# CNC router for college workshops

**Who and why**
- Public technical colleges teach mould making and metal engraving. They need a CNC router with a rotary axis and a separate control cabinet.
- They buy by tender for rooms that already exist, so doors, floor space and supply are fixed.
- Volume: 200 machines a year.

**Work**
- Travel: 600 x 600 x 240 mm.
- Blanks up to 100 kg, placed anywhere on the table, and up to 200 mm high.
- Bars longer than the table, up to 180 mm wide.
- Round work up to 100 mm in diameter and 180 mm long, supported at its free end.
- Spindle: 3 kW, 24,000 rpm, for the colleges' ER20 collets.
- Clamping: the colleges' 12 mm T-slot clamps.
- Rapid traverse: 10 m/min level, 4 m/min upright.
- Smallest step: 0.005 mm. Position error: 0.05 mm at most over 300 mm.
- Wet cutting; the coolant is caught and used again.

**Place**
- The machine passes a double door 1,500 mm wide and 2,200 mm high, and stands on 1,500 x 2,000 mm of floor.
- The cabinet rolls through an 800 mm door and is at most 1,200 mm high.
- Total mass: 1,100 kg at most.
- Supply: 220 V, 50 Hz, single phase, on a 40 A circuit.

**Safety**
- Electrical equipment to IEC 60204-1, emergency stop to ISO 13850.
- A stop within reach at the machine's front, and another at the cabinet.
- The cutter is at rest within 6 s of a stop.
- The head must not drop when power fails.
- Learners lean on the front edge: allow 300 N.

**Service**
- Coolant can be taken out for cleaning without moving the machine.

---

**1. Turn the spindle's power into forces**

- Torque at full speed is 3,000 W / (2π x 400 rev/s) = 1.2 N m. On a 6 mm cutter that is 1.2 / 0.003 = 400 N, my cutting force in any direction.
- On round work of 100 mm the same force asks 400 x 0.05 = 20 N m of the rotary axis.
- A 100 kg blank may lie on a table corner.

**2. Move the table and keep the bridge still**

- A moving bridge would save floor length, but its columns would ride on guide blocks and need driving evenly on both sides.
- A fixed bridge bolts to the bed, and one central screw drives the table.
- The price is length. The 786 mm table travels 600 mm, and its front edge runs 253 mm past the bed. With aprons for the folding way covers the machine is 1,800 mm long, which the floor space allows.

**3. Cast the frame in iron**

- Stands, bed, columns, beam, table and saddle are sand-cast grey iron. At 200 a year patterns pay and press tools do not.
- A welded frame would need the same milling, and its coolant troughs and cable ways would be extra pieces. The bed casting includes three troughs, rail seats and a wing for each column.
- Moulded walls draw in by 1 degree. Seats are milled, and so are the table's top and the whole saddle.
- Fresh castings hold stresses that can warp the rail seats after milling. All but the stands are therefore rough-milled, stress-relieved at about 550 °C and only then finished.

**4. Use one drive for X, Y and Z**

- A 25 x 10 mm ball screw with a preloaded double nut is turned directly by an 86 mm closed-loop stepper.
- At 12 m/min the screw turns at 1,200 rpm. A 5 mm lead would need 2,400 rpm, where a stepper has little torque left.
- The 1,000-line encoder gives 4,000 counts a turn: 10 / 4,000 = 0.0025 mm.
- I count on half the holding torque. X and Z: 2π x 0.9 x 4.25 N m / 0.01 m = 2,400 N, rated at 2,300. Y, with 6 N m: 3,400 N. The cut needs 400 N.
- Two angular-contact bearings hold the motor end. The far bearing floats, so a warm screw can grow.
- Z has a 4 N m spring brake. A slide of about 25 kg puts 245 x 0.01 / 2π = 0.4 N m on it.

**5. Space the guide blocks for the overhangs**

- X, Y and Z each have two 25 mm profile rails and four blocks.
- Y blocks stand 300 mm apart: 610 mm between buffers + 300 + 84 mm of block = 994 mm, on a 1,000 mm rail. The table's front overhangs them, so 100 kg on the front corner puts about 2.0 kN on one block, with a table of about 165 kg. A block of this size is rated at over 25 kN.
- X rails are 170 mm apart. The lowest cutter tip is 407 mm below their middle, so 400 N fore and aft makes 163 N m, or 960 N on each rail.
- X blocks are only 92 mm apart. This keeps the saddle 188 mm wide and the beam short, at some cost in yaw stiffness.

**6. Let the cutter reach the table and clear the chuck**

- The tip runs from 715 to 955 mm above the floor. The table's top is at 716 and the chuck's at 946.7.
- At the end of X the 100 mm spindle passes the splash guard with 8 mm to spare.
- A slit clamp, sawn from an aluminium extrusion, holds the spindle.

**7. Make the rotary axis a unit that lifts off**

- A fixed place beside the work would cost 164 mm of a 656 mm wide table. The unit stands in the middle instead, on four T-bolts, and two pins in one T-slot align it.
- A 1.2 N m stepper with a 50:1 strain wave reducer gives 1.2 x 50 x 0.7 / 2 = 21 N m. A 6:1 belt would give under 4.
- The tailstock slides on two supported shafts. From its centre to the jaws there is up to 201 mm.
- To grip 100 mm across, the jaws drawn in the chuck would stand out 40 mm beyond its body. The chuck is therefore bought with a second set, the outside jaws.

**8. Lead all coolant downhill to one tank**

- The table has a gutter inside stainless walls. Each end wall has a 212 mm gate, its sill 9 mm below the table's top, for long bars.
- Gutter and aprons drain into the bed's troughs, and hoses lead from there to a 9 l tank in the pedestal.
- A second tank and a radiator cool the spindle. If 600 W become heat, 2 l/min warm by about 4 K.
- Each tank is 300 mm wide and 160 mm high over its pump. It leaves through an opening of about 408 x 210 mm behind a screwed cover.

**9. Stop in two stages**

- One stop button is on the cabinet, the other on the apron's left side.
- A two-channel relay cuts the axis drives at once, so the Z brake falls. The inverter keeps its supply for 5 s to brake the spindle.
- The rotor is a 52 mm steel core, 140 mm long: 0.5 x 0.00082 x 2,513² = 2.6 kJ. The brake resistor takes 5 kJ a stop.

**10. Give cables and hoses one way in**

- A conduit runs from the cabinet to the pedestal, where its leads end in a junction box.
- Leads for the head climb inside the left column, cross the beam and follow a drag chain. A flexible hose takes those for the spindle on down to the slide.
- Leads for the table use a chain under it and end in sealed sockets, where the rotary unit unplugs.

**Making**

- Covers, aprons and cabinet: mostly DC01 sheet, laser-cut, bent and powder-coated. Welded groups are coated after welding.
- Tank walls: stainless 304, because they stay wet.
- Motor brackets, rotary base and headstock: milled aluminium. Nut housings: milled iron. Rotary spindle, quill and feed screw: turned C45.
- Bought: rails, ball screws, bearings, motors, spindle, chuck, bellows, chains, pumps and most electrics.

**Assembly and service**

1. Bolt the bed to its stands. Fit the Y rails and drive, run the nut to each end to align the screw, then ream and pin its bracket.
2. Fit the table, rotary unit, tank, aprons and way covers.
3. Set the columns on their pins and bolt on the beam. Square it to the Y rails, then ream and pin.
4. Slide in the pan with its tanks. Fit X, then Z, then covers and spindle.
5. Draw in cables and hoses, connect the wired cabinet and test the stop circuit.
6. For service, the lid of the head comes off to reach the Z motor.

**Check against the brief**

- Travel 600 x 600 x 240 mm: met, with 610 x 610 x 250 mm between buffers. The full area is free only with the rotary unit and the tool-length sensor off the table and the coolant nozzles bent clear.
- 100 kg anywhere: met at the guide blocks, 2.0 kN against 25; table sag to be tested.
- Work 200 mm high: met, 239 mm under the drawn cutter.
- Long bars 180 mm wide: met at the gates, 212 mm; to be settled for the enclosed machine.
- Round work: length met, 201 mm. Work 100 mm across goes in the chuck's outside jaws; to be tested. Torque is 21 N m against 20, so there is almost no margin, and the axis has no brake. The 21 rests on an assumed efficiency of 0.7: measure it before release, and fit a larger motor if it falls short. Work out too whether the reducer holds the work without power; if not, add a brake.
- Spindle, collets and T-slots: met, with a 3 kW, 24,000 rpm ER20 motor and 12 mm slots.
- Rapids: set to 12 and 4.8 m/min; to be tested with a full table.
- Step: 0.0025 mm at the encoder; to be tested at the cutter.
- Error of 0.05 mm over 300 mm: to be tested. Rail seats are milled, not ground. The ball screws have no lead grade in the model yet. A common grade 7 screw may err by 0.052 mm alone, so grade 5, with 0.023 mm, must be ordered.
- Coolant caught and reused: to be tested for leaks.
- Door and floor: met without the enclosure called for below. Width is about 1,285 mm with the chain at its furthest, length about 1,805 mm, height about 1,950 mm with the head up.
- Cabinet: met, about 695 mm over its buttons and 1,035 mm high.
- Mass: 935 kg estimated without that enclosure; to be weighed.
- Supply: 32 A estimated at full load; to be tested.
- IEC 60204-1, ISO 13850 and the 6 s stop: to be tested. Both stop buttons are in place.
- Head held without power: met, 4 N m against 0.4.
- 300 N on the front edge: to be tested.
- Coolant removal: met, but the tank must be lifted about 70 mm over the sill.

**Cutter and table within reach of hands**

- Keeping hands away from the cutter and the moving table: missed. No guard encloses them. Screw heads on the table's guards pass the columns with only 3.4 mm to spare, so a hand can be crushed there.
- No machine goes to a college until it has its own enclosure, with the apron's stop button outside it and interlocked doors that stay locked until cutter, table, head and chuck are at rest. Its fit within the door, the floor and the 165 kg still free is open, and so is the way out for long bars. The model still lacks this enclosure and its interlocked doors.

A weak spot that is still open:
- With the head right down, the coolant nozzles can touch the left guard in the last 45 mm of X unless they are bent clear by hand. The manifold needs a place, or its hoses a length, that clears the guard.

design.py (build123d, millimetres) builds the pieces and their assembly, and ends with product, the parts list, where each made piece names the folder of its shop programs. Its other words: bodies: what moves as one, the first standing still; joins: how the copies of a body hold; joints: a tree, each at 0 in the pose drawn; stops: copies that meet at the end of a range; loops: pins that close a linkage; couples: gears, screws, belts and cables; cables: drawn only; order: each copy with the way it comes from, and how far; show: about six seconds of the product at work; along: threaded on before the wire is fixed; slings: cloth or cord fast to two bodies; carries: the load of its use; yearly: how many are made in a year; spec: the ratings, loads, sizes and flows of such a product; drives: what moves each axis; tools: tool points with their payload; unit: two parts of one bought reducer or screw; tolerances: datums, sizes and fits that matter, by piece. Part 1 of 5:

FILE: design.py
"""Fixed-gantry CNC router, 600 x 600 x 240, with a moving table, a rotary axis and a control cabinet."""

import math
from contextlib import contextmanager
from itertools import product as combinations

from build123d import *


RIGHT, LEFT, BACK, FRONT, UP, DOWN = (1, 0, 0), (-1, 0, 0), (0, 1, 0), (0, -1, 0), (0, 0, 1), (0, 0, -1)
ADD, CUT, KEEP = Mode.ADD, Mode.SUBTRACT, Mode.INTERSECT


def both(half, middle=0):
    return (middle - half, middle + half)


def row(count, pitch, middle=0):
    return tuple(middle + pitch * (k - (count - 1) / 2) for k in range(count))


def grid(xs, ys, zs):
    """Every point with one of these x, y and z."""
    return list(combinations(*(v if isinstance(v, tuple) else (v,) for v in (xs, ys, zs))))


def polar(radius, angle):
    return radius * math.cos(math.radians(angle)), radius * math.sin(math.radians(angle))


def bolt_circle(d, angles, y):
    """Points round the Y axis."""
    return [(x, y, z) for x, z in (polar(d / 2, a) for a in angles)]


def moved(points, x=None, y=None, z=None):
    """The same pattern on another face."""
    return [tuple(old if new is None else new for old, new in zip(p, (x, y, z))) for p in points]


def carried(points, source, target):
    """A pattern of one frame, as the mating piece's frame sees it."""
    return [tuple(round(v, 4) for v in (target.inverse() * source * Pos(p)).position) for p in points]


# ---------------------------------------------------------------- sizes

# Sheet and plate gauges, threads and fits
THIN, SHEET, STOUT, PANEL, HEAVY, PLATE = 1.21, 1.52, 1.9, 2.28, 2.66, 4.76
PITCH = {3: 0.5, 4: 0.7, 5: 0.8, 6: 1, 8: 1.25, 10: 1.5, 12: 1.75, 16: 2}
CLEAR = {3: 3.4, 4: 4.5, 5: 5.5, 6: 6.6, 8: 9, 12: 13.5}
WIDE = {4: 5.2, 5: 6.5, 6: 7.6}  # where a screw pattern crosses bends or welds
HEAD = {3: 5.5, 4: 7, 5: 8.5, 6: 10, 8: 13, 12: 18}
KEY = {3: 2.5, 4: 3, 5: 4, 6: 5, 8: 6, 12: 10}
SINK = {4: 7.5, 5: 9.5, 6: 11, 8: 14, 12: 20}
EDGE_BREAK = 0.3  # every laser-cut edge, on both sides: tumbled, or brushed in the flat before bending and coating
CLINCH = 5.4  # the hole for an M4 clinch nut
DOWEL, DOWEL_LENGTH, LEAD_IN, DRAFT, LUG = 10, 30, 0.5, 1, 1.6
DIAMOND, DIAMOND_LAND, DIAMOND_FLANK = 9.98, 2, 30  # in a 10 H7 hole, a diamond pin takes up 0.05 of pitch each way
DIAMOND_SHANK = 10.02  # p6, a press fit in 10 H7
DIAMOND_PIN, SHORT_DIAMOND_PIN = 32, 25  # each is shut in at both ends, with about 0.7 of room

# Pedestal
STAND_HALF, STAND_HEIGHT, STAND_DEPTH, STAND_FACE = 410, 452, 190, 14
TOE_HALF, TOE_HEIGHT, TOE_FLOOR, ARCH_HALF, ARCH_HEIGHT = 465, 82, 20, 234, 95
WINDOW_HALF, WINDOW_Y = 232, (167, 385)
ACCESS_SCREWS = grid(both(219), both(69, 276), -STAND_FACE)
LEVEL_SCREWS = grid(both(433), 0, -100)
PAN_HALF, PAN_Y, PAN_FLOOR, PAN_LIP = 380, (193, 987), -500, 25

# One drive serves X, Y and Z. In an axis frame y runs toward the motor, and the rails stand on z = 0
LEAD, BALL_SCREW, JOURNAL, BEARING_SEAT, BEARING_WIDTH = 10, 25, 20, 42, 12
RAIL_WIDTH, RAIL_HEIGHT, RAIL_PITCH, RAIL_GRIP, BLOCK_HEIGHT, BLOCK_HOLES = 23, 22, 60, 13, 40, 35
BLOCK_PORT, PORT_DEPTH = 36, 1.7
CENTRE_HEIGHT, FOOT_HALF, FOOT_TOP, BOSS_HALF = 45, 44, -25, 28
NUT_BODY, NUT_FACE, NUT_FLANGE, NUT_TAIL = 40, 35, 47, -98  # DFU2510-4: 145 long, flange 12
BUFFER, CAP, CAP_SPIGOT, BRACKET_LENGTH, SUPPORT_LENGTH, SUPPORT_WALL, SPACER, LOCKNUT = 12, 8, 3, 110, 24, 8, 10, 9
TRIP, OVERRUN = 2, 5  # past the end of the stroke, the switch trips, and then the nut meets its buffer
SENSOR_SPOT, SENSOR_HEIGHT = 10.5, 17.5  # 1.5 under the nut housing
CAP_GAP, CAP_GRIP = 0.3, 4  # the cap bears on the outer rings alone; its screws are sunk to give the buffer room
CAP_SCREWS = grid(both(20), 0, both(20))
BRACKET_SCREWS = grid(both(33), (46, 86), FOOT_TOP)
BRACKET_PINS, BRACKET_PIN_DEPTH, SHOULDER = grid(both(33), 66, FOOT_TOP), 10, 3
SUPPORT_SCREWS = grid(both(36), -SUPPORT_LENGTH / 2, FOOT_TOP)
MOTOR_SCREWS, MOTOR_SPIGOT = grid(both(34.8), 0, both(34.8)), 73.05  # NEMA 34
MOTOR_PLUG, SWITCH_PLUG = (14, 88, -68), (0, -32, 4)
MOTOR_TURN = {"X": Location(), "Y": Rot(0, 90, 0), "Z": Location()}  # the Y motor's socket looks sideways
NUT_SCREWS = bolt_circle(51, (0, 45, 135, 180, 225, 315), NUT_FACE)  # DIN 69051 form B
COUPLING_SCREWS = grid(13.5, (8, 42), 6)
OILER_SCREWS, OILER_OUTLETS = grid(both(27), 0, 0), grid(row(5, 10), 25, 8)


class Slideway:
    """The layout of one linear axis: half its stroke about a middle, its rails, where its blocks stand beside the nut, and its screw's height."""

    def __init__(self, stroke, gauge, rail, rail_middle, blocks, screw_z, now, middle=0):
        self.gauge, self.rail, self.rail_middle = gauge, rail, rail_middle
        self.blocks, self.screw_z, self.now = blocks, screw_z, now
        self.pad = screw_z - CENTRE_HEIGHT
        self.range = both(stroke + OVERRUN, middle - now)
        self.bracket = middle + stroke + NUT_FLANGE + OVERRUN + BUFFER + CAP
        self.support = middle - stroke + NUT_TAIL - OVERRUN - BUFFER
        self.pins = [(x, y + self.bracket, self.pad) for x, y, _ in BRACKET_PINS]
        self.rail_holes = row(round((rail + 20) / RAIL_PITCH), RAIL_PITCH)
        self.rail_screws = grid(both(gauge), tuple(y + rail_middle for y in self.rail_holes), 0)
        self.foot_screws = [(x, y + at, self.pad) for at, screws in ((self.bracket, BRACKET_SCREWS), (self.support, SUPPORT_SCREWS)) for x, y, _ in screws]
        self.switches = grid(25, both(stroke + TRIP + NUT_FACE - SENSOR_SPOT, middle), self.pad)
        self.switch_screws = [(x + dx, y, z) for x, y, z in self.switches for dx in both(5.5)]
        self.pads = ((middle + stroke - 5, self.bracket + BRACKET_LENGTH + 3), (self.support - SUPPORT_LENGTH - 5, middle - stroke + 5))

    def block_screws(self, nut, z):
        return [p for x, y, _ in grid(both(self.gauge), self.blocks, 0) for p in grid(both(BLOCK_HOLES / 2, x), both(BLOCK_HOLES / 2, nut + y), z)]

    @staticmethod
    def housing_screws(nut, z):
        return grid(both(22), both(12, nut), z)


Y_WAY = Slideway(stroke=300, gauge=220, rail=1000, rail_middle=50, blocks=(-100, 200), screw_z=-20, now=290)
X_WAY = Slideway(stroke=300, gauge=85, rail=820, rail_middle=0, blocks=both(46), screw_z=-20, now=228)
Z_WAY = Slideway(stroke=120, gauge=62, rail=520, rail_middle=10, blocks=(-83, 63), screw_z=10, now=0, middle=10)  # the cutter reaches the table, and passes over the chuck

# Datums of the links
BED_TOP, BED_LENGTH, Y_MIDDLE, TABLE_Y = 600, 1180, 490, 730
BEAM_Y, BEAM_Z, SADDLE_Y, SADDLE_Z, COLUMN_X = 645, 1122, 545, 1262, 426
BED = Pos(0, 0, BED_TOP)
Y_AXIS = BED * Pos(0, Y_MIDDLE, 0)
TABLE = Pos(0, TABLE_Y, BED_TOP + BLOCK_HEIGHT)
BRIDGE = Pos(0, BEAM_Y, BEAM_Z)
X_AXIS = Location(Plane((0, BEAM_Y, BEAM_Z), x_dir=UP, z_dir=FRONT))
CARRIER = Pos(-X_WAY.now, SADDLE_Y, SADDLE_Z)
Z_AXIS = CARRIER * Rot(90, 0, 0)
STANDS = [Rot(90, 0, 0), Pos(0, BED_LENGTH, 0) * Rot(0, 0, 180) * Rot(90, 0, 0)]
COLUMNS = [Pos(x, BEAM_Y, BED_TOP) * Rot(90, 0, 0) for x in both(COLUMN_X)]

# Columns
COLUMN_HALF, COLUMN_HEIGHT, COLUMN_DEPTH, COLUMN_WALL, COLUMN_FLANGE, FLANGE_HALF, FLANGE_ROOT = 60.5, 395, 158, 14, 24, 92, 62
COLUMN_BOLTS = grid(both(36), 0, both(55, -80))
FLANGE_BOLTS = grid(both(72), COLUMN_HEIGHT, both(55, -80))
COLUMN_DOWELS = grid(both(36), 0, -80)
FLANGE_PINS, FLANGE_PIN = grid(both(72), COLUMN_HEIGHT, -80), 40
CABLE_WAY, COLUMN_WAY = 36, [(-3, 0, -110)]
COLUMN_SCREWS = grid(both(51), (12, 182, 352), 0)
OIL_PUMP = Location(Plane((-COLUMN_HALF, 120, COLUMN_WALL - COLUMN_DEPTH))) * Rot(0, DRAFT, 0) * Pos(0, 0, 70)
PUMP_SCREWS = grid(0, 20, both(42))

BED_BOTTOM, BED_DECK, BED_RIM, WING_HALF, WING_Y, WING_BOTTOM = STAND_HEIGHT - BED_TOP, -70, 386, 492, (635, 815), -122
BED_BOLTS = grid(both(330), both(490, BED_LENGTH / 2), Y_WAY.pad)
BED_DRAINS, BED_EARTH = grid(both(280), (250, 930), BED_DECK), (-25, 797, Y_WAY.pad)
BED_OUTLETS = BED_DRAINS + [(110, 250, BED_DECK)]  # two in each side trough, one in the middle one
SCUPPER_X, SCUPPER_HALF = 285, 30  # through the end walls, from the aprons to the side troughs
Y_CHAIN_X, Y_CHAIN_BEND, Y_CHAIN_HALF, Y_CHAIN_DROP = -150, 660, (20, 10), 15
Y_CHAIN_FOOT_SCREWS = grid(both(12, Y_CHAIN_X), Y_CHAIN_BEND + 30, BED_DECK)
BED_WAYS = [(-110, 940, BED_DECK), (Y_CHAIN_X, 790, BED_DECK)]
PAN_SCREWS = grid(both(398), row(3, 320, 560), BED_BOTTOM)
SKIRTS = {"Front": (4, 632), "Rear": (818, 1176)}
SKIRT_SCREWS = {end: grid(397, (y0 + 40, y1 - 40), 0) for end, (y0, y1) in SKIRTS.items()}

# Aprons and way covers
APRON_HALF, APRON_TOP, APRON_FLOOR, APRON_FOOT, FRONT_APRON = 375, 75, -20, -106, 470
REAR_APRON = 150
APRON_BOLTS = grid((*both(343), *both(143)), 0, (-95, -30))
APRON_SIDE_SCREWS, APRON_TOP_SCREWS = grid(both(362), 0, 14), grid(both(322), 0, 66)
APRON_RIBS = both(120)
APRON_LIP = 0
RUNNER_REACH = {"Front": Y_MIDDLE + Y_WAY.rail_middle - Y_WAY.rail / 2 - 1, "Rear": BED_LENGTH - Y_MIDDLE - Y_WAY.rail_middle - Y_WAY.rail / 2 - 1}
STOP_STATION, STATION_SCREWS, STATION_LEAD = (-APRON_HALF, -245, 12), grid(0, 0, both(39)), (-40, 44, -12)  # at the operator's left hand

# Table and splash tank
TABLE_X, TABLE_HALF, TABLE_TOP, GUTTER, GUTTER_FLOOR = 358, 393, 76, 30, 46
TABLE_NUT = Y_MIDDLE + Y_WAY.now - TABLE_Y
T_SLOTS, T_THROAT, T_GROOVE, T_FLOOR, T_HEIGHT = row(7, 100), 12, 20, 59, 8  # DIN 650 size 12
# The drains stay over the bed's side troughs for the whole stroke; the front pair of hold-down holes is plugged
TABLE_DRAINS, TABLE_PLUGS = grid(both(343), 300, GUTTER_FLOOR), grid(both(343), -300, GUTTER_FLOOR)
TABLE_SOCKETS, STANDPIPE, SOCKET_LEAD = grid(row(3, -32, Y_CHAIN_X), 376, GUTTER_FLOOR), 34, (0, -26, 50)  # they stand above the table's top
TABLE_UNDERSIDE, TABLE_RIB = 4, 250
TABLE_EARTH = (-80, 372, TABLE_UNDERSIDE)
Y_CHAIN_HEAD_SCREWS, Y_OILER = grid(both(12, Y_CHAIN_X), TABLE_RIB, TABLE_UNDERSIDE), Pos(-85, TABLE_RIB, TABLE_UNDERSIDE) * Rot(180, 0, 0)
Y_CHAIN_TOP = BLOCK_HEIGHT + TABLE_UNDERSIDE - Y_CHAIN_DROP
TANK_END_SCREWS, TANK_SIDE_SCREWS = grid(row(4, 190), 0, 39), grid(0, row(5, 170), 30)
TANK_BOTTOM, TANK_TOP, GUARD_TOP, GATE_HALF, GATE_SILL, SEALANT_TOP = 10, 130, 218, 106, 67, GUTTER_FLOOR + 3
RIVET_Z, RIVET_HOLE, CORNER_RIVET, GATE_RIVET = row(4, 20, 88), 3.2, 349, 140

# Beam and its covers
BEAM_HALF, BEAM_BOTTOM, BEAM_TOP, BEAM_DECK, BEAM_LAND = 515, BED_TOP + COLUMN_HEIGHT - BEAM_Z, 114, -70, -4
OPENING, BOX_FRONT, BOX_BOTTOM, BOX_TOP, BOX_CHAMFER = 495, -55, -126, 120, 14
BOX_END = {-1: 655, 1: 613}
BOX_SCREWS, END_PLATE_SCREWS, END_FRAME_SCREWS = grid(508, 0, (-33, 100)), grid(480, -BEAM_LAND, both(88)), grid(OPENING, -39, both(80))
TROUGH_SCREWS = grid(row(4, 290), -BEAM_LAND, -108)
BEAM_COVER_SCREWS = grid(row(3, 440), COLUMN_DEPTH, (-110, 106))
BEAM_WAY, MOTOR_WAY, X_SWITCH_WAY = [(-300, 110, BOX_TOP)], (0, BEAM_HALF, -120), (55, 280, BEAM_DECK)
BEAM_DRAINS = grid(both(40), both(200), BEAM_DECK)

# Drag chain: the heading of each link, from the beam to the head
CHAIN_PITCH, CHAIN_HALF, CHAIN_Y, CHAIN_WALL, CHAIN_START = 38, 18, (30, 86), 1.2, -210
CHAIN_HEADINGS = [0] * 13 + [20, 57, 83, 110, 133, 153, 157, 160, 161, 161, 162, 163, 164, 165, 166, 168]
CHAIN_PINS = [(CHAIN_START + sum(polar(CHAIN_PITCH, a)[0] for a in CHAIN_HEADINGS[:k]), BOX_TOP + CHAIN_HALF + sum(polar(CHAIN_PITCH, a)[1] for a in CHAIN_HEADINGS[:k])) for k in range(len(CHAIN_HEADINGS) + 1)]
CHAIN_MIDDLE = sum(CHAIN_Y) / 2
CHAIN_FOOT_SCREWS = grid(CHAIN_START - 36, both(21, CHAIN_MIDDLE), BOX_TOP)

# Saddle, Z slide and housing
SADDLE_HALF, SADDLE_ENDS, SADDLE_BACK = 94, (-251, 312), SADDLE_Y + BLOCK_HEIGHT - BEAM_Y
HOUSING_HALF, HOUSING_FRONT, HOUSING_WAIST, HOUSING_BACK = SADDLE_HALF + THIN, -67, 58, 205
HOUSING_BOTTOM, HOUSING_STEP, HOUSING_TOP, WINDOW_TOP = -261, 238, 498, 253
HOUSING_SCREWS, LIP_SCREWS = grid(0, 48, (60, 260)), grid(0, 35, both(80, BEAM_Z - SADDLE_Z))
LID_SCREWS = grid(0, (85, 180), HOUSING_TOP - 14)
CHAIN_HEAD = carried([(HOUSING_HALF - X_WAY.now, CHAIN_MIDDLE, CHAIN_PINS[-1][1])], BRIDGE, CARRIER)[0]
CHAIN_HEAD_SCREWS = grid(HOUSING_HALF, both(36, CHAIN_HEAD[1]), CHAIN_HEAD[2])
HOSE, HOSE_TOP, HOSE_FOOT = 25, (0, 80, HOUSING_TOP), (0, -110, 36)
HOSE_GLAND, WATER_TUBE, COOLANT_TUBE = 30, 6, 8  # polyurethane tube 6 x 4 and 8 x 6
Z_PLATE_HALF, Z_PLATE_ENDS, Z_PLATE_FACE = 87, (-244, 98), 60
Z_SWITCH_WAY = (38, 72, Z_WAY.pad)
Z_BELLOWS_TOP = 280  # behind the housing's front
Z_BELLOWS_LOW, Z_BELLOWS_HIGH = grid(both(33), 92, Z_PLATE_FACE), grid(both(62), Z_BELLOWS_TOP + 10, 0)
Z_OILER, OIL_ELBOWS, HOLDER_SCREWS = Pos(0, 54, Z_PLATE_FACE), grid(both(32), 83, Z_PLATE_FACE), grid(both(8), 21, Z_PLATE_FACE)
OIL_PORTS, NUT_ELBOW = grid(both(Z_WAY.gauge), Z_WAY.blocks[1] - BLOCK_PORT, Z_PLATE_FACE), (32, 71.5, Z_PLATE_FACE)  # through the Z plate to the upper blocks' top ports, and to the nut
X_OILER = Pos(0, 40, SADDLE_BACK) * Rot(180, 0, 0)

# Spindle and clamp
SPINDLE_D, SPINDLE_LENGTH, SPINDLE_CAP, SPINDLE_OUT, CUTTER_TIP = 100, 225, 31, 75, -118
CLAMP_RADIUS, CLAMP_HALF, CLAMP_LENGTH, CLAMP_Z, CLAMP_LUG, CLAMP_SLIT = 57, 85, 105, -190, (69, 8), (26, 28)
CLAMP = CARRIER * Pos(0, -Z_PLATE_FACE - SPINDLE_OUT, CLAMP_Z)
SPINDLE = CLAMP * Pos(0, 0, -129)
CLAMP_SCREWS, PINCH_SCREWS = grid(both(76.5), CLAMP_RADIUS, row(3, 38)), grid(62.5, CLAMP_LUG[1], row(3, 36))
MANIFOLD_SCREWS, MANIFOLD_PORTS = grid(-CLAMP_RADIUS, (30, 43), -12), grid((-86, -68), 11, -24)
CLAMP_PINS = grid(both(45), SPINDLE_OUT, 0)
CLAMP_EARTH = (-38, 63, CLAMP_LENGTH / 2)
NOZZLE_PITCH, NOZZLE_TURN = 14, 70
NOZZLE_BENDS = {"Long": (15, 32, 45, 55, 68, 80, 88, 92, 90, 82, 74, 66, 60), "Short": (12, 26, 38, 48, 58, 66, 70, 70, 68, 68, 66, 66)}  # each bead's lean from plumb
NOZZLE_SWING = {"Long": 16, "Short": 24}

# Rotary axis and tailstock, from the top of their base plate
ROTARY_PLATE, ROTARY_HEIGHT = 12.7, 138
ROTARY = TABLE * Pos(0, 0, TABLE_TOP + ROTARY_PLATE)
A_AXIS = ROTARY * Pos(0, 0, ROTARY_HEIGHT)
T_BOLTS = [(0, -300, 0), (0, 0, 0), *grid(both(70), 300, 0)]
TENONS, TENON_LENGTH = grid(both(64), T_SLOTS[4], 0), 20  # two pins in one T-slot set the axis along Y
HEADSTOCK_HALF, HEADSTOCK_Y, HEADSTOCK_TOP, A_SEAT, A_JOURNAL, A_BEARING = 50, (160, 245), 50, 61.98, 35, 14
HEADSTOCK_SCREWS, HEADSTOCK_PINS, SHORT_PIN = grid(both(41), (175, 230), -ROTARY_HEIGHT), grid(0, (175, 230), -ROTARY_HEIGHT), 24
CHUCK_D, CHUCK_FACE, CHUCK_BACK, CHUCK_REGISTER, BACK_PLATE_REAR, JAW_ANGLE = 160, 66, 131, 130, 145, 110
CHUCK_SCREWS, FLANGE_SCREWS = bolt_circle(142, (90, 210, 330), BACK_PLATE_REAR), bolt_circle(62, (45, 135, 225, 315), BACK_PLATE_REAR)
# The geared motor lies on the axis behind the headstock, well above the coolant
LANTERN_HALF, LANTERN_Y, LANTERN_BORE, LANTERN_GRIP, PILOT, PILOT_DEPTH = 48, (HEADSTOCK_Y[1], 320), 58, 48, 62, 3
LANTERN_SCREWS, A_MOTOR_SCREWS = bolt_circle(78, (45, 135, 225, 315), LANTERN_Y[0]), bolt_circle(82, (20, 110, 200, 290), 0)
A_RATIO, A_TAIL, A_SHAFT, A_MOTOR_PLUG = 50, 20, 18, (0, 116, -56)
A_COUPLING_Y, A_COUPLING_SCREWS = 255, grid(18, (9, 49), 8)
KEY_HOLE = (A_COUPLING_SCREWS[1][0], A_COUPLING_Y + A_COUPLING_SCREWS[1][1], LANTERN_HALF)
HOME_SENSOR, HOME_FACE, HOME_FLAT, HOME_LENGTH = (-HEADSTOCK_HALF, 200, 0), 18, 13.7, 52  # it reads a flat between the bearings
SHAFT_GAUGE, SHAFT_HEIGHT, SHAFT_LENGTH, SHAFT_MIDDLE, BUSH_TOP, BUSH_Y = 56, 22.5, 360, -175, 39.5, -170
SHAFT_SCREWS, BUSH_SCREWS = grid(both(11), row(3, 150), 4), grid(both(14), both(25), BUSH_TOP)
CARRIAGE_Y, CARRIAGE_TOP, CARRIAGE_WING, TAIL_Y, BARREL = (-225, -100), 80, 56, (-225, -125), 44
TAIL_SCREWS, TAIL_LOCK = grid(both(32), both(12, BUSH_Y), CARRIAGE_TOP), (20, -113, CARRIAGE_TOP)
TAIL_PINS, KEEL_GAP, WASHER = grid(0, both(35, sum(TAIL_Y) / 2), CARRIAGE_TOP), 0.03, 1.6
TAIL_RANGE = [T_BOLTS[0][1] + HEAD[8] / 2 - CARRIAGE_Y[0], T_BOLTS[1][1] - HEAD[8] / 2 - CARRIAGE_Y[1]]
QUILL, QUILL_Y, QUILL_KEY, QUILL_LOCK, QUILL_TRAVEL, TAIL_CAP = 24, -215, -175, -143, 20, 10
EJECT_GAP, EJECT = 1, 3  # wound back by the first, the centre meets the ejector pin; the keyway allows the second
TAIL_CAP_SCREWS = grid(both(17), TAIL_Y[0], 0)
MORSE = (17.78, 16.18, 32)  # short No. 2 Morse taper: mouth, small end, length
# Turned outlines, as (diameter, length along the axis)
SPACER_BORE, SPACER_D = 20.1, 27
A_SPINDLE = [(38.93, 139), (39.93, 139.5), (39.93, 145), (80, 145), (80, 156), (42, 156), (42, 160), (35.01, 160), (35.01, 175), (34.4, 176), (34.4, 226), (35, 227), (35, 253), (33, 254), (19.98, 254), (19.98, 273), (17.98, 274)]
BACK_PLATE = [(128.97, 128), (129.97, 128.5), (129.97, CHUCK_BACK), (CHUCK_D, CHUCK_BACK), (CHUCK_D, 144), (158, BACK_PLATE_REAR)]
QUILL_OUTSIDE = [(22.96, 0), (23.96, 0.5), (23.96, 94.5), (22.96, 95)]
FEED_SCREW = [(8.96, -26), (9.96, -25.5), (9.96, 0), (18, 0), (18, 5), (7.7, 5), (7.7, 9), (10, 9), (10, 49), (8, 50)]
EJECTOR, EJECTOR_LENGTH, EJECTOR_SEAT = 5, 36, 12

# Cabinet, from the middle of its front edge
CABINET = Pos(-893, -700, 0) * Rot(0, 0, 51)
CAB_HALF, CAB_DEPTH, CAB_FLOOR, CAB_TOP, STILE, LINTEL, RIM = 330, 450, 70, 978, 19, 23, 16
CAB_INSIDE, CAB_MIDDLE = CAB_HALF - SHEET, (CAB_FLOOR + CAB_TOP) / 2
RIM_LINE = [(0, 1003), (130, 1035), (CAB_DEPTH, 1022)]
DOOR_HALF, DOOR_HIGH, DOOR_DEPTH, PIVOT, DOOR_OPEN = 308, 428, 26, (292, 14), 104
PIVOT_PIN, PIVOT_WASHER, BOSS_D, BOSS_THREAD = 8, 1.6, 18, 13
BOSS_LENGTH = CAB_MIDDLE - DOOR_HIGH - CAB_FLOOR - SHEET - PIVOT_WASHER
DOOR_PAD, KEEPER_Y = 5, DOOR_DEPTH + 3.4  # the shut door squeezes its pad by a third
DOOR_SEAL = 3.4  # it fills the gap of 3 round the door
STAY_ARM, STAY_POST, STAY_BUSH, STAY_Z = 150, (170, 60), 6.5, CAB_MIDDLE + DOOR_HIGH - STOUT
STAY_EYE = (PIVOT[0] - STAY_ARM, PIVOT[1])
STAY_SHUT, STAY_OPEN = (Vector(STAY_POST) - Vector(PIVOT) + Vector(polar(STAY_ARM, angle)) for angle in (0, DOOR_OPEN))
LOCK = (-262, 0, 516)
LOCK_SCREWS = grid(0, 0, both(36))
FANS, FAN_SCREWS, FAN_DEPTH = [(-CAB_HALF, 115, 255), (-CAB_HALF, 375, 842)], grid(both(52.5), both(52.5), 0), 38  # in below, out above
CASTER_PAD, CASTERS, CASTER_SCREWS, WHEEL = 9.53, grid(both(280), (38, 412), CAB_FLOOR), grid(both(22), both(22), 0), 50
CONDUIT, CAB_PORT, PAN_PORT = 42, (CAB_HALF, 340, 170), (-PAN_HALF, 260, -400)
MOUNT_GAP = 15
MOUNT_Y, MOUNT_STUDS = CAB_DEPTH - SHEET - MOUNT_GAP - PANEL, grid(both(260), CAB_DEPTH, both(370, CAB_MIDDLE))
PANEL_PARTS = {name: (CAB_HALF, y, 900) for name, y in (("Stop button", 100), ("Reset button", 180), ("Main switch", 260))}  # on the wall that faces the operator
BACK_SCREWS = grid(CAB_HALF - 11, CAB_DEPTH, row(4, 280, CAB_MIDDLE))
MAINS_GLAND, PENDANT_SOCKET, EARTH_STUD = (240, CAB_DEPTH, 110), (10, CAB_DEPTH, 938), (45, CAB_DEPTH, 95)
FLOOR_EARTH, DOOR_EARTH = (200, 130, CAB_FLOOR), (230, PIVOT[1], CAB_MIDDLE - DOOR_HIGH)
BOARD_SIZE, BOARD_THICKNESS, BOARD_AT, BOARD_HOLES, STANDOFF = (160, 100), 1.6, (-160, 520), grid((-75, 13.5, 75), both(45), 0), 12
BOARD_PLUGS = {"X": (-54, 43), "Y": (-27, 43), "Z": (0, 43), "A": (27, 43), "inverter": (54, 43), "supply": (-58, -43), "inputs": (-19, -43), "outputs": (42, -43), "pendant": (-70, 8)}
# Units on the mounting plate: width, height, depth, and where each stands
UNITS = {
    "Inverter": ((125, 185, 165), [(-180, 775)]),
    "Axis driver": ((52, 150, 97), [(x, 770) for x in row(3, 72, 30)]),
    "Rotary driver": ((34, 118, 76), [(180, 770)]),
    "Motor supply": ((115, 215, 50), [(40, 510)]),
    "Control supply": ((97, 159, 30), [(180, 510)]),
    "Breaker": ((36, 82, 70), [(-220, 280)]),
    "Mains filter": ((58, 85, 45), [(-150, 280)]),
    "Contactor": ((45, 78, 86), [(-80, 280), (-20, 280)]),
    "Safety relay": ((45, 100, 115), [(232, 770)]),
    "Brake resistor": ((40, 165, 30), [(-48, 510)]),
    "Terminal strip": ((200, 42, 40), [(120, 280)]),
}
# Each unit's lower row of terminals, and its upper row if it has one
TERMINALS = {
    "Inverter": ["L N PE P+ PB control motor"], "Axis driver": ["+ - signal motor"], "Rotary driver": ["+ - signal motor"],
    "Motor supply": ["L N PE +1 +2 -1 -2"], "Control supply": ["L N PE + -"], "Breaker": ["2 4", "1 3"], "Mains filter": ["L N PE", "L' N'"],
    "Contactor": ["2 4 6 22 A2", "1 3 5 21 A1"], "Safety relay": ["A2 14 24 38 S21 S22 S34", "A1 13 23 37 S11 S12 S33"], "Brake resistor": ["P+ PB"],
    "Terminal strip": ["PE1 PE2 PE3 PE4 PE5 PE6 PE7 +1 +2 +3 +4 +5 -1 -2 -3 -4 -5 S1 S2 S3 S4"],
}
DUCTS, DUCT_SCREWS = (195, 365, 645), grid(both(200), 0, 0)
# Each tank lies in the middle behind a stand's window, and comes out by it once two thumb screws are undone
TANKS, TANK_SCREWS = [Pos(0, 795, PAN_FLOOR + STOUT) * Rot(0, 0, 180), Pos(0, 385, PAN_FLOOR + STOUT)], grid(both(70), -172, 0)
TANK_HEIGHT, PUMP_HEAD, FILLER, TANK_PORTS = 110, 50, (0, -100, 125), grid(both(70), 70, 130)
RADIATOR, RADIATOR_SCREWS, RADIATOR_PORTS = Pos(260, 640, PAN_FLOOR + STOUT) * Rot(0, 0, -90), grid(both(150), 0, 0), grid(-128, both(30), 75)
JUNCTION, JUNCTION_SCREWS, PAN_WAY = (-270, 480, PAN_FLOOR + STOUT), grid(both(68), 0, 0), (-PAN_HALF, 755, -290)
PAN_EARTH = (-330, 660, PAN_FLOOR)
PAN_UNITS = {"Water tank": (TANKS[0], TANK_SCREWS), "Coolant tank": (TANKS[1], TANK_SCREWS), "Radiator": (RADIATOR, RADIATOR_SCREWS), "Junction box": (Pos(JUNCTION), JUNCTION_SCREWS)}
PAN_NUTS = [p for at, screws in PAN_UNITS.values() for p in carried(screws, at, Location())]


# ---------------------------------------------------------------- features

def box(xs, ys, zs, mode=ADD):
    with Locations((sum(xs) / 2, sum(ys) / 2, sum(zs) / 2)):
        Box(abs(xs[1] - xs[0]), abs(ys[1] - ys[0]), abs(zs[1] - zs[0]), mode=mode)


def facing(point, way):
    """A place at a point, with its z along way."""
    return Location(Plane(point, x_dir=BACK if abs(way[0]) > 0.9 else RIGHT, z_dir=way))


def posts(points, way, d, height, mode=ADD):
    """Cylinders that stand on the points."""
    with Locations([facing(p, way) for p in points]):
        Cylinder(d / 2, height, align=(Align.CENTER, Align.CENTER, Align.MIN), mode=mode)


def holes(points, way, d, depth):
    """Holes in a face that looks along way."""
    posts(points, tuple(-v for v in way), d, depth, CUT)


def lead_in(points, way, d):
    with Locations([facing(p, way) for p in points]):
        Cone(d / 2, d / 2 + LEAD_IN, LEAD_IN, align=(Align.CENTER, Align.CENTER, Align.MAX), mode=CUT)


def blind(points, way, d, depth, pilot, further):
    """A finished hole over a deeper pilot with the drill's point."""
    section = [(0, 0), (d / 2, 0), (d / 2, -depth), (pilot / 2, -depth), (pilot / 2, -depth - further), (0, -depth - further - 0.3 * pilot)]
    tool = revolve(Plane.XZ * outline(section), Axis.Z, mode=Mode.PRIVATE)
    with Locations([facing(p, way) for p in points]):
        add(tool, mode=CUT)


def tapped(points, way, d, depth):
    blind(points, way, d, depth, round(d - PITCH[d] + 0.01, 1), 3 * PITCH[d])


def reamed(points, way, pin=DOWEL_LENGTH / 2):
    blind(points, way, DOWEL, pin + 1, DOWEL - 0.2, 0.1)


def sunk(seats, way, d, grip, above):
    """Counterbored holes for cap screws whose heads bear at the seats."""
    holes(seats, way, CLEAR[d], grip)
    posts(seats, way, SINK[d], above, CUT)


def outline(points, radius=0):
    with BuildSketch(mode=Mode.PRIVATE) as sketch:
        with BuildLine():
            Polyline(*points, close=True)
        make_face()
        if radius:
            fillet(sketch.vertices(), radius)
    return sketch.sketch


def oblong(us, vs, radius=0):
    return outline([(us[0], vs[0]), (us[1], vs[0]), (us[1], vs[1]), (us[0], vs[1])], radius)


def mirrored(half):
    """A whole outline from its right half."""
    return half + [(-u, v) for u, v in reversed(half)]


def prism(axis, sketch, span, mode=ADD):
    """Extrudes a sketch along an axis; the sketch is drawn in the other two, in the order x, y, z."""
    plane, way = {"x": (Plane.YZ, RIGHT), "y": (Plane.XZ, BACK), "z": (Plane.XY, UP)}[axis]
    extrude(Pos(Vector(way) * min(span)) * (plane * sketch), abs(span[1] - span[0]), dir=way, mode=mode)


def turned(axis, profile, bore=0, mode=ADD):
    """Revolves an outline of (diameter, length) about y or z."""
    points = [(d / 2, at) for d, at in [(bore, profile[0][1]), *profile, (bore, profile[-1][1])]]
    sketch = outline([p for k, p in enumerate(points) if p != points[k - 1]])
    revolve(sketch if axis == "y" else Plane.XZ * sketch, Axis.Y if axis == "y" else Axis.Z, mode=mode)


def drafted(sketch, wide, narrow, mode=ADD, blend=0):
    """A cast wall or pocket: the sketch lies at z = wide and draws in toward z = narrow, where its edge is blended."""
    with BuildPart(mode=Mode.PRIVATE) as tool:
        extrude(sketch, abs(narrow - wide), dir=UP)
        draft(tool.faces().filter_by(Axis.Z, reverse=True), Plane.XY, DRAFT)
        if blend:
            fillet(tool.faces().sort_by(Axis.Z)[-1].edges(), blend)
    add(Pos(0, 0, wide) * (tool.part if narrow > wide else tool.part.mirror(Plane.XY)), mode=mode)


def bent(axis, line, span, t):
    """Sheet folded along a line, with the metal on the line's left and inside radii of one thickness."""
    points = [Vector(p) for p in line]
    ways = [(b - a).normalized() for a, b in zip(points, points[1:])]
    pairs = list(zip([ways[0], *ways], [*ways, ways[-1]]))
    inner = [p + Vector(-(a + b).Y, (a + b).X) * (t / (1 + a.dot(b))) for p, (a, b) in zip(points, pairs)]
    with BuildSketch(mode=Mode.PRIVATE) as section:
        add(outline(points + inner[::-1]))
        for k in range(1, len(points) - 1):
            radii = (2 * t, t) if pairs[k][0].cross(pairs[k][1]).Z > 0 else (t, 2 * t)
            for corner, radius in zip((points[k], inner[k]), radii):
                fillet(section.vertices().sort_by_distance(corner)[0], radius)
    prism(axis, section.sketch, span)


def handed(line, side):
    """A fold line for the right (1) or the left (-1) piece."""
    return [(side * u, v) for u, v in line][::side]


def sided(points, side):
    return [(side * x, y, z) for x, y, z in points]


def hexagon(flats, span, mode=ADD):
    prism("z", outline([polar(flats / math.sqrt(3), a) for a in range(0, 360, 60)]), span, mode)


# ---------------------------------------------------------------- pedestal and bed

def stand_casting():
    """One end of the pedestal, with stock on its top and soles. y is up, z looks outward."""
    stock = 6
    shape = outline(mirrored([(ARCH_HALF, ARCH_HEIGHT), (ARCH_HALF, -stock), (TOE_HALF, -stock), (TOE_HALF, 6), (STAND_HALF, TOE_HEIGHT), (STAND_HALF, STAND_HEIGHT + stock)]), 5)
    hollow = outline(mirrored([(ARCH_HALF + 11, ARCH_HEIGHT + 11), (ARCH_HALF + 11, 16), (STAND_HALF - 11, 16), (STAND_HALF - 11, STAND_HEIGHT - 17)]), 14)
    with BuildPart() as stand:
        drafted(shape, -STAND_FACE, 0, blend=3)
        drafted(shape, -STAND_FACE, -STAND_DEPTH)
        drafted(hollow, -STAND_DEPTH, -STAND_FACE - 1, CUT, blend=5)
        drafted(oblong(both(WINDOW_HALF + 14), (WINDOW_Y[0] - 14, WINDOW_Y[1] + 14), 12), -STAND_FACE, -2 * STAND_FACE)
        drafted(oblong(both(WINDOW_HALF), WINDOW_Y, 6), 0, -STAND_FACE, CUT)
        drafted(oblong(both(WINDOW_HALF - 28), (WINDOW_Y[0] + 4, WINDOW_Y[1] - 4), 8), -2 * STAND_FACE, -STAND_FACE, CUT)
    return stand.part


def toe_pocket(side):
    """The cored recess between a toe's two gussets."""
    with BuildPart() as pocket:
        prism("y", oblong((side * (STAND_HALF + 2), side * (TOE_HALF + 30)), (16 - STAND_DEPTH, -26), 5), (TOE_FLOOR, TOE_HEIGHT + 10))
    return pocket.part


def make_stand():
    with BuildPart() as stand:
        add(stand_casting())
        add([toe_pocket(side) for side in both(1)], mode=CUT)
        box(both(TOE_HALF + 1), (0, STAND_HEIGHT), (-STAND_DEPTH - 1, 1), KEEP)
        holes(moved(carried(BED_BOLTS[::2], BED, STANDS[0]), y=STAND_HEIGHT), BACK, 12, 25)
        holes(LEVEL_SCREWS, FRONT, 16, TOE_FLOOR)
        holes(ACCESS_SCREWS, UP, 5, STAND_FACE)
    return stand.part


def make_access_cover():
    with BuildPart() as cover:
        bent("y", mirrored([(3 - WINDOW_HALF, -STAND_FACE), (-206, -STAND_FACE), (-206, -2)]), (WINDOW_Y[0] + 3, WINDOW_Y[1] - 3), SHEET)
        holes(ACCESS_SCREWS, DOWN, WIDE[5], SHEET)
    return cover.part


def make_pedestal_pan():
    """Hangs from the bed between the stands, closes the sides and carries the tanks"""
    front, rear = PAN_Y
    with BuildPart() as pan:
        bent("y", mirrored([(1 - STAND_HALF, BED_BOTTOM - STOUT), (-PAN_HALF, BED_BOTTOM - STOUT), (-PAN_HALF, PAN_FLOOR)]), (front + 5, rear - 5), STOUT)
        bent("x", [(front, PAN_FLOOR + PAN_LIP), (front, PAN_FLOOR), (rear, PAN_FLOOR), (rear, PAN_FLOOR + PAN_LIP)], both(PAN_HALF - 5), STOUT)
        holes(PAN_SCREWS, UP, WIDE[6], STOUT)
        holes([PAN_PORT], LEFT, 48.5, STOUT)
        holes([PAN_WAY], LEFT, 48, STOUT)
        holes(PAN_NUTS, UP, CLINCH, STOUT)
        holes([PAN_EARTH], DOWN, 6, STOUT)
        with Locations(RADIATOR), GridLocations(12, 0, 20, 1):
            Box(8, 110, 10, mode=CUT)
    return pan.part


def rail_pads(way, middle, floor, stock):
    """Two rail seats; the one at +x has a shoulder for the master rail."""
    ends = both(way.rail / 2 + 5, middle + way.rail_middle)
    drafted(oblong(both(14, -way.gauge), ends, 4), floor, stock)
    drafted(oblong((way.gauge - 14, way.gauge + 17), ends, 4), floor, SHOULDER + stock)
    if not stock:
        box((way.gauge - 15, way.gauge + RAIL_WIDTH / 2), ends, (0, 4), CUT)
    for y0, y1 in way.pads:
        drafted(oblong(both(FOOT_HALF + 4), (middle + y0, middle + y1), 6), way.pad - 6, way.pad + stock)


def bed_casting(stock=0):
    """A deck with three troughs above it and twelve cells below, and a wing for each column."""
    plan = oblong(both(STAND_HALF), (-4, BED_LENGTH + 4), 8)
    with BuildPart() as bed:
        drafted(plan, BED_DECK, BED_BOTTOM - stock)
        drafted(plan, BED_DECK, -4)
        if not stock:
            box(both(WING_HALF), (0, BED_LENGTH), (BED_BOTTOM, 0), KEEP)
        drafted(oblong(both(36), both(35, BED_LENGTH), 8), -4, -55, CUT, blend=5)  # lets the Y motor draw back out of its coupling
        for x, y in combinations(both(SCUPPER_X), (0, BED_LENGTH)):
            drafted(oblong(both(SCUPPER_HALF, x), both(35, y), 8), -4, APRON_FLOOR, CUT, blend=5)
        for xs in ((-BED_RIM, -240), both(202), (240, BED_RIM)):
            drafted(oblong(xs, (14, BED_LENGTH - 14), 12), -4, BED_DECK, CUT, blend=5)
        for xs, y in combinations(((-BED_RIM, -226), both(214), (226, BED_RIM)), row(4, 292, BED_LENGTH / 2)):
            drafted(oblong(xs, both(141, y), 12), BED_BOTTOM - 4, BED_DECK - 12, CUT, blend=5)
        for side in both(1):
            drafted(oblong((side * 361, side * WING_HALF), WING_Y, 8), BED_DECK, stock)
            drafted(oblong((side * 361, side * WING_HALF), WING_Y, 8), BED_DECK, WING_BOTTOM)
            drafted(oblong((side * 372, side * 400), both(80, sum(WING_Y) / 2), 8), WING_BOTTOM, BED_BOTTOM - stock)
            drafted(oblong((side * (BED_RIM + 1), side * 407), (8, BED_LENGTH - 8), 4), -4, stock)
            well = oblong((side * 409.5, side * 450), both(72, sum(WING_Y) / 2), 10)
            drafted(well, 5, BED_DECK, CUT)
            drafted(well, WING_BOTTOM, BED_DECK - 12, CUT)
        for x, y, z in BED_BOLTS:
            drafted(oblong(both(18, x), both(18, y), 15), BED_DECK - 1, z + stock)
            drafted(oblong(both(20, x), both(20, y), 16), BED_DECK - 1, BED_BOTTOM - stock)
        rail_pads(Y_WAY, Y_MIDDLE, -4, stock)
    return bed.part


def make_bed():
    with BuildPart() as bed:
        add(bed_casting())
        tapped(carried(Y_WAY.rail_screws, Y_AXIS, BED), UP, 6, 14)
        holes(carried(Y_WAY.foot_screws, Y_AXIS, BED), UP, 8, 17)
        tapped(carried(Y_WAY.switch_screws, Y_AXIS, BED), UP, 3, 6)
        holes(BED_BOLTS, UP, CLEAR[12], 90)
        holes(BED_OUTLETS, UP, 16, 12)  # M16 x 1.5
        holes(BED_WAYS, UP, 25, 12)  # M25 x 1.5
        reamed(carried(Y_WAY.pins, Y_AXIS, BED), UP, BRACKET_PIN_DEPTH)
        holes(Y_CHAIN_FOOT_SCREWS, UP, 4, 12)
        tapped([BED_EARTH], UP, 6, 10)
        tapped(PAN_SCREWS, DOWN, 6, 12)
        for side, column in zip(both(1), COLUMNS):
            sunk(moved(carried(COLUMN_BOLTS, column, BED), z=-100), DOWN, 12, 100, 50)
            reamed(carried(COLUMN_DOWELS, column, BED), UP)
            tapped(sided(SKIRT_SCREWS["Front"] + SKIRT_SCREWS["Rear"], side), UP, 5, 10)
        holes(carried(COLUMN_WAY, COLUMNS[0], BED), UP, CABLE_WAY, -WING_BOTTOM)
        tapped(APRON_BOLTS, FRONT, 8, 14)
        tapped(moved(APRON_BOLTS, y=BED_LENGTH), BACK, 8, 14)
    return bed.part


def make_apron_tray(depth):
    """Catches what runs off the way cover. Its lip stands higher than the bed's scuppers, so it empties into the bed."""
    with BuildPart() as tray:
        bent("x", [(0, APRON_FOOT), (0, APRON_FLOOR + STOUT), (4 * STOUT - depth, APRON_FLOOR + STOUT), (4 * STOUT - depth, APRON_LIP)], both(APRON_HALF - STOUT), STOUT)
        holes(APRON_BOLTS, BACK, CLEAR[8], STOUT)
    return tray.part


def make_apron_cheek(depth, side):
    """A side wall that deepens toward the bed, with a lug for the panel."""
    front = STOUT - depth
    with BuildPart() as cheek:
        prism("x", outline([(front + 3 * STOUT, APRON_TOP), (0, APRON_TOP), (0, APRON_FOOT), (front + 3 * STOUT, APRON_FLOOR)]), (side * APRON_HALF, side * (APRON_HALF - STOUT)))
        bent("z", handed([(APRON_HALF - 23, front), (APRON_HALF, front), (APRON_HALF, front + 20)], side), (APRON_FLOOR + 4, 24), STOUT)
        holes(sided(moved(APRON_SIDE_SCREWS[1:], y=front), side), FRONT, CLINCH, STOUT)
        if (depth, side) == (FRONT_APRON, -1):
            holes(carried(STATION_SCREWS, Pos(STOP_STATION), Location()), LEFT, CLINCH, STOUT)
    return cheek.part


def make_apron_rib():
    with BuildPart() as rib:
        prism("x", outline([(-STOUT, APRON_FOOT), (-STOUT, APRON_FLOOR - 5), (-STOUT - 5, APRON_FLOOR), (20 - FRONT_APRON, APRON_FLOOR), (20 - FRONT_APRON, APRON_FLOOR - 5)]), both(STOUT / 2))
    return rib.part


def make_runner(end, depth):
    """Carries a Y rail's top on through the apron, for the way cover's gliders"""
    nose, floor, heel, reach = 12 - depth, APRON_FLOOR + STOUT, -30, RUNNER_REACH[end]
    with BuildPart() as runner:
        prism("x", outline([(nose, floor), (heel, floor), (heel + 16, 2), (reach, 2), (reach, RAIL_HEIGHT), (nose, RAIL_HEIGHT)], 2), both(PLATE / 2))
    return runner.part


def make_apron_panel():
    with BuildPart() as panel:
        prism("y", oblong(both(APRON_HALF), (APRON_FLOOR, APRON_TOP), 2), (0, STOUT))
        holes(APRON_SIDE_SCREWS + APRON_TOP_SCREWS, FRONT, WIDE[4], STOUT)
    return panel.part


def make_clamp_bar():
    """Lies in a way cover's first fold, and draws its end frame against the panel"""
    with BuildPart() as bar:
        prism("y", oblong(both(340), both(6, APRON_TOP_SCREWS[0][2] - 0.5), 2), (0, PLATE))
        holes(APRON_TOP_SCREWS, FRONT, 4, PLATE)
    return bar.part


def make_skirt(end):
    """Carries the apron's side wall on along the bed."""
    middle = sum(SKIRTS[end]) / 2
    with BuildPart() as skirt:
        bent("y", [(APRON_HALF - STOUT, APRON_TOP), (APRON_HALF - STOUT, 0), (407, 0)], [y - middle for y in SKIRTS[end]], STOUT)
        holes([(x, y - middle, z) for x, y, z in SKIRT_SCREWS[end]], DOWN, CLEAR[5], STOUT)
    return skirt.part


# ---------------------------------------------------------------- table and tank

def table_casting(stock=0):
    """A raised field inside a gutter, ribbed below, with pads for four blocks and the nut."""
    rim = oblong(both(TABLE_X + 3), both(TABLE_HALF + 3), 4)
    with BuildPart() as table:
        drafted(rim, GUTTER_FLOOR, TABLE_UNDERSIDE)
        if not stock:
            box(both(TABLE_X), both(TABLE_HALF), (0, TABLE_TOP), KEEP)
        drafted(oblong(both(TABLE_X - GUTTER), both(TABLE_HALF - GUTTER), 8), GUTTER_FLOOR, TABLE_TOP + stock)
        for xs, ys in combinations(((-316, -226), (-214, -6), (6, 214), (226, 316)), ((-351, -206), (-194, -56), (-44, 244), (256, 351))):
            drafted(oblong(xs, ys, 12), TABLE_UNDERSIDE, GUTTER_FLOOR - 1, CUT, blend=5)
        for x, y, _ in grid(both(Y_WAY.gauge), Y_WAY.blocks, 0) + [(0, 0, 0)]:
            drafted(oblong(both(34, x), both(34, TABLE_NUT + y), 8), GUTTER_FLOOR, -stock)
    return table.part


def make_table():
    with BuildPart() as table:
        add(table_casting())
        for y in T_SLOTS:
            box(both(TABLE_X), both(T_THROAT / 2, y), (T_FLOOR, TABLE_TOP), CUT)
            box(both(TABLE_X), both(T_GROOVE / 2, y), (T_FLOOR, T_FLOOR + T_HEIGHT), CUT)
        sunk(Y_WAY.block_screws(TABLE_NUT, 53), UP, 6, 53, 30)
        sunk(Y_WAY.housing_screws(TABLE_NUT, 57), UP, 8, 57, 30)
        holes(TABLE_DRAINS, UP, 15, GUTTER_FLOOR)
        holes(TABLE_PLUGS, UP, 8.5, GUTTER_FLOOR)
        holes(TABLE_PLUGS, UP, 10, 13)
        holes(TABLE_SOCKETS, UP, 14.5, GUTTER_FLOOR)
        holes(TABLE_SOCKETS, UP, 16, 12)  # M16 x 1.5
        tapped(Y_CHAIN_HEAD_SCREWS + carried(OILER_SCREWS, Y_OILER, Location()), DOWN, 4, 11)
        tapped([TABLE_EARTH], DOWN, 6, 10)
        for side in both(1):
            tapped(moved(TANK_END_SCREWS, y=side * TABLE_HALF), (0, side, 0), 4, 9)
            tapped(moved(TANK_SIDE_SCREWS, x=side * TABLE_X), (side, 0, 0), 4, 9)
    return table.part


def make_tank_end():
    """An end wall of the splash tank, with a gate for long work."""
    with BuildPart() as wall:
        prism("y", outline(mirrored([(TABLE_X + THIN, TANK_BOTTOM), (TABLE_X + THIN, TANK_TOP), (GATE_HALF, TANK_TOP), (GATE_HALF, GATE_SILL)]), 4), (-STOUT, 0))
        holes(TANK_END_SCREWS, BACK, WIDE[4], STOUT)
        holes(grid((*both(CORNER_RIVET), *both(GATE_RIVET)), 0, RIVET_Z), BACK, RIVET_HOLE, STOUT)
    return wall.part


def make_tank_guard():
    with BuildPart() as guard:
        prism("x", oblong(both(TABLE_HALF - 2 * STOUT), (TANK_BOTTOM, GUARD_TOP), 6), (0, STOUT))
        bent("z", [(-17, -TABLE_HALF), (STOUT, -TABLE_HALF), (STOUT, TABLE_HALF), (-17, TABLE_HALF)], (SEALANT_TOP, TANK_TOP), STOUT)
        holes(TANK_SIDE_SCREWS, LEFT, WIDE[4], STOUT)
        holes(grid(CORNER_RIVET - TABLE_X, TABLE_HALF, RIVET_Z), BACK, RIVET_HOLE, 2 * TABLE_HALF)
    return guard.part


def make_gate_strip():
    """Stiffens the wall beside the gate."""
    with BuildPart() as strip:
        prism("y", oblong(both(12), (SEALANT_TOP, TANK_TOP), 2), (0, STOUT))
        holes(grid(0, 0, RIVET_Z), FRONT, RIVET_HOLE, STOUT)
    return strip.part


# ---------------------------------------------------------------- bridge

def column_casting():
    """A box that opens to the front, under a flange for the beam. y is up."""
    stock, parting = 5, COLUMN_WALL - COLUMN_DEPTH
    shaft = oblong(both(COLUMN_HALF), (-stock, COLUMN_HEIGHT), 4)
    flange = oblong(both(FLANGE_HALF), (COLUMN_HEIGHT - COLUMN_FLANGE - stock, COLUMN_HEIGHT + stock), 4)
    with BuildPart() as column:
        for sketch, front in ((shaft, 0), (flange, 8)):
            drafted(sketch, parting, front)
            drafted(sketch, parting, -COLUMN_DEPTH)
        drafted(oblong(both(45), (35, COLUMN_HEIGHT - 34), 12), 0, parting, CUT, blend=5)
    return column.part

def make_column():
    seat = COLUMN_HEIGHT - COLUMN_FLANGE
    with BuildPart() as column:
        add(column_casting())
        box(both(100), (0, COLUMN_HEIGHT), both(200), KEEP)
        for side in both(1):
            box((side * FLANGE_ROOT, side * 100), (seat - 8, seat), both(200), CUT)
        tapped(COLUMN_BOLTS, FRONT, 12, 24)
        holes(FLANGE_BOLTS, BACK, CLEAR[12], COLUMN_FLANGE)
        reamed(COLUMN_DOWELS, FRONT)
        holes(FLANGE_PINS, BACK, DOWEL, COLUMN_FLANGE)
        for y, way in ((0, FRONT), (COLUMN_HEIGHT, BACK)):
            holes(moved(COLUMN_WAY, y=y), way, CABLE_WAY, 45)
        tapped(COLUMN_SCREWS, UP, 4, 9)
        holes(carried(moved(PUMP_SCREWS, x=-1), OIL_PUMP, Location()), tuple(-Plane(OIL_PUMP).x_dir), 5, 20)
    return column.part


def make_column_cover():
    with BuildPart() as cover:
        bent("y", mirrored([(60, -22), (60, THIN)]), (1, COLUMN_HEIGHT - COLUMN_FLANGE - 4), THIN)
        holes(COLUMN_SCREWS, DOWN, CLEAR[4], THIN)
    return cover.part


def beam_casting(stock=0):
    """Two rail lands with the screw's channel between them, and four cells behind. x is up."""
    section = oblong((BEAM_BOTTOM + 3, BEAM_TOP), both(BEAM_HALF), 6)
    with BuildPart() as beam:
        for sketch in (section, *(oblong((BEAM_BOTTOM - 4, -100), both(88, y), 4) for y in both(COLUMN_X - 2))):
            drafted(sketch, BEAM_DECK, BEAM_LAND)
            drafted(sketch, BEAM_DECK, -COLUMN_DEPTH)
        if not stock:
            box((BEAM_BOTTOM - 10, BEAM_BOTTOM), both(600), both(200), CUT)
        drafted(oblong(both(68), both(600), 12), BEAM_LAND, BEAM_DECK, CUT, blend=5)
        for y in row(4, 252):
            drafted(oblong((-97, 100), both(120, y), 12), -COLUMN_DEPTH, BEAM_DECK - 14, CUT, blend=5)
        rail_pads(X_WAY, 0, BEAM_LAND, stock)
    return beam.part


def make_beam():
    def here(points):
        return carried(points, BRIDGE, X_AXIS)

    with BuildPart() as beam:
        add(beam_casting())
        tapped(X_WAY.rail_screws, UP, 6, 14)
        holes(X_WAY.foot_screws, UP, 8, 19)
        reamed(X_WAY.pins, UP, BRACKET_PIN_DEPTH)
        tapped(X_WAY.switch_screws, UP, 3, 6)
        holes(BEAM_DRAINS + [X_SWITCH_WAY], UP, 8.5, 14)
        for side, column in zip(both(1), COLUMNS):
            tapped(carried(FLANGE_BOLTS, column, X_AXIS), LEFT, 12, 32)
            reamed(carried(FLANGE_PINS, column, X_AXIS), LEFT, FLANGE_PIN - COLUMN_FLANGE)
            tapped(here(sided(END_PLATE_SCREWS, side)), UP, 4, 9)
            tapped(here(sided(moved(BOX_SCREWS, y=COLUMN_DEPTH), side)), DOWN, 4, 9)
        tapped(here(TROUGH_SCREWS), UP, 4, 9)
        tapped(here(BEAM_COVER_SCREWS), DOWN, 4, 9)
        holes(carried(moved(COLUMN_WAY, y=COLUMN_HEIGHT), COLUMNS[0], X_AXIS), LEFT, CABLE_WAY, 40)
        holes(here(BEAM_WAY), RIGHT, CABLE_WAY, 30)
        holes([MOTOR_WAY], BACK, 25, 25)
    return beam.part


def make_beam_cover():
    """Closes the beam's back, and its top is the chain's tray"""
    with BuildPart() as cover:
        bent("x", [(COLUMN_DEPTH + SHEET, -122), (COLUMN_DEPTH + SHEET, BOX_TOP), (10, BOX_TOP)], both(OPENING - 1), SHEET)
        holes(BEAM_COVER_SCREWS, FRONT, CLEAR[4], SHEET)
        holes(BEAM_WAY, UP, 48, SHEET)
        holes(CHAIN_FOOT_SCREWS, UP, CLINCH, SHEET)
    return cover.part


def make_bellows_trough():
    with BuildPart() as trough:
        bent("x", [(BOX_FRONT + 1, -113), (BOX_FRONT + 1, BOX_BOTTOM), (-BEAM_LAND, BOX_BOTTOM), (-BEAM_LAND, -101)], both(OPENING - 1), SHEET)
        holes(TROUGH_SCREWS, BACK, CLEAR[4], SHEET)
    return trough.part


def make_end_plate(side):
    """Ends the bellows and carries the end box; the left one straddles the motor."""
    front = BOX_FRONT + SHEET
    with BuildPart() as plate:
        bent("z", handed([(OPENING - 25, -BEAM_LAND - SHEET), (OPENING, -BEAM_LAND - SHEET), (OPENING, front), (OPENING + 24, front)], side), (-100, 114), SHEET)
        holes(sided(END_PLATE_SCREWS, side), BACK, CLEAR[4], SHEET)
        holes(sided(END_FRAME_SCREWS, side), (-side, 0, 0), CLEAR[4], SHEET)
        holes(sided(moved(BOX_SCREWS, y=front), side), FRONT, CLINCH, SHEET)
        if side < 0:
            prism("x", oblong((-27, 20), both(48), 3), both(50, -OPENING), CUT)
    return plate.part


def box_line(side):
    end = BOX_END[side]
    return [(end - BOX_CHAMFER, BOX_BOTTOM), (end, BOX_BOTTOM + BOX_CHAMFER), (end, BOX_TOP - BOX_CHAMFER), (end - BOX_CHAMFER, BOX_TOP), (OPENING, BOX_TOP)]


def make_box_wrap(side):
    with BuildPart() as wrap:
        bent("y", handed([(COLUMN_X + FLANGE_HALF + 2, BOX_BOTTOM), *box_line(side)], side), (BOX_FRONT + SHEET, COLUMN_DEPTH), SHEET)
    return wrap.part


def make_box_face(side):
    with BuildPart() as face:
        prism("y", outline(handed([(OPENING, BOX_BOTTOM), *box_line(side)], side), 3), (0, SHEET))
        holes(sided(BOX_SCREWS, side), FRONT, WIDE[4], SHEET)
    return face.part


# ---------------------------------------------------------------- the common drive

def make_motor_bracket():
    """Carries the fixed bearings and the motor, with the coupling between them."""
    with BuildPart() as bracket:
        prism("x", outline([(0, -CENTRE_HEIGHT), (BRACKET_LENGTH, -CENTRE_HEIGHT), (BRACKET_LENGTH, 43), (98, 43), (98, FOOT_TOP), (0, FOOT_TOP)]), both(FOOT_HALF))
        box(both(BOSS_HALF), (0, 34), (FOOT_TOP, BOSS_HALF))
        holes([(0, 0, 0)], FRONT, 36, 34)
        holes([(0, 0, 0)], FRONT, BEARING_SEAT, CAP_SPIGOT + 2 * BEARING_WIDTH)
        lead_in([(0, 0, 0)], FRONT, BEARING_SEAT)
        holes([(0, BRACKET_LENGTH, 0)], BACK, 44, 12)
        holes([(0, BRACKET_LENGTH, 0)], BACK, MOTOR_SPIGOT, 3)
        lead_in([(0, BRACKET_LENGTH, 0)], BACK, MOTOR_SPIGOT)
        tapped(CAP_SCREWS, FRONT, 5, 10)
        tapped(moved(MOTOR_SCREWS, y=BRACKET_LENGTH), BACK, 6, 12)
        holes(BRACKET_SCREWS, UP, CLEAR[8], 20)
        holes(BRACKET_PINS, UP, DOWEL, 20)
    return bracket.part


def make_bearing_cap():
    with BuildPart() as cap:
        prism("y", oblong(both(27), both(27), 6), (-CAP, -CAP_GAP))
        posts([(0, -CAP_GAP, 0)], BACK, BEARING_SEAT - 0.1, CAP_GAP + CAP_SPIGOT)
        holes([(0, CAP_SPIGOT, 0)], BACK, 35, CAP_SPIGOT)
        holes([(0, 0, 0)], BACK, 26, CAP)
        sunk(moved(CAP_SCREWS, y=-CAP_GRIP), FRONT, 5, CAP_GRIP, CAP)
    return cap.part


def make_floating_support():
    with BuildPart() as support:
        prism("y", outline(mirrored([(FOOT_HALF, -CENTRE_HEIGHT), (FOOT_HALF, FOOT_TOP), (BOSS_HALF, FOOT_TOP), (BOSS_HALF, BOSS_HALF)])), (-SUPPORT_LENGTH, 0))
        holes([(0, 0, 0)], BACK, 29, SUPPORT_LENGTH)
        holes([(0, -SUPPORT_LENGTH, 0)], FRONT, BEARING_SEAT, SUPPORT_LENGTH - SUPPORT_WALL + 1)  # the outer ring floats
        lead_in([(0, -SUPPORT_LENGTH, 0)], FRONT, BEARING_SEAT)
        holes(SUPPORT_SCREWS, UP, CLEAR[8], 20)
    return support.part
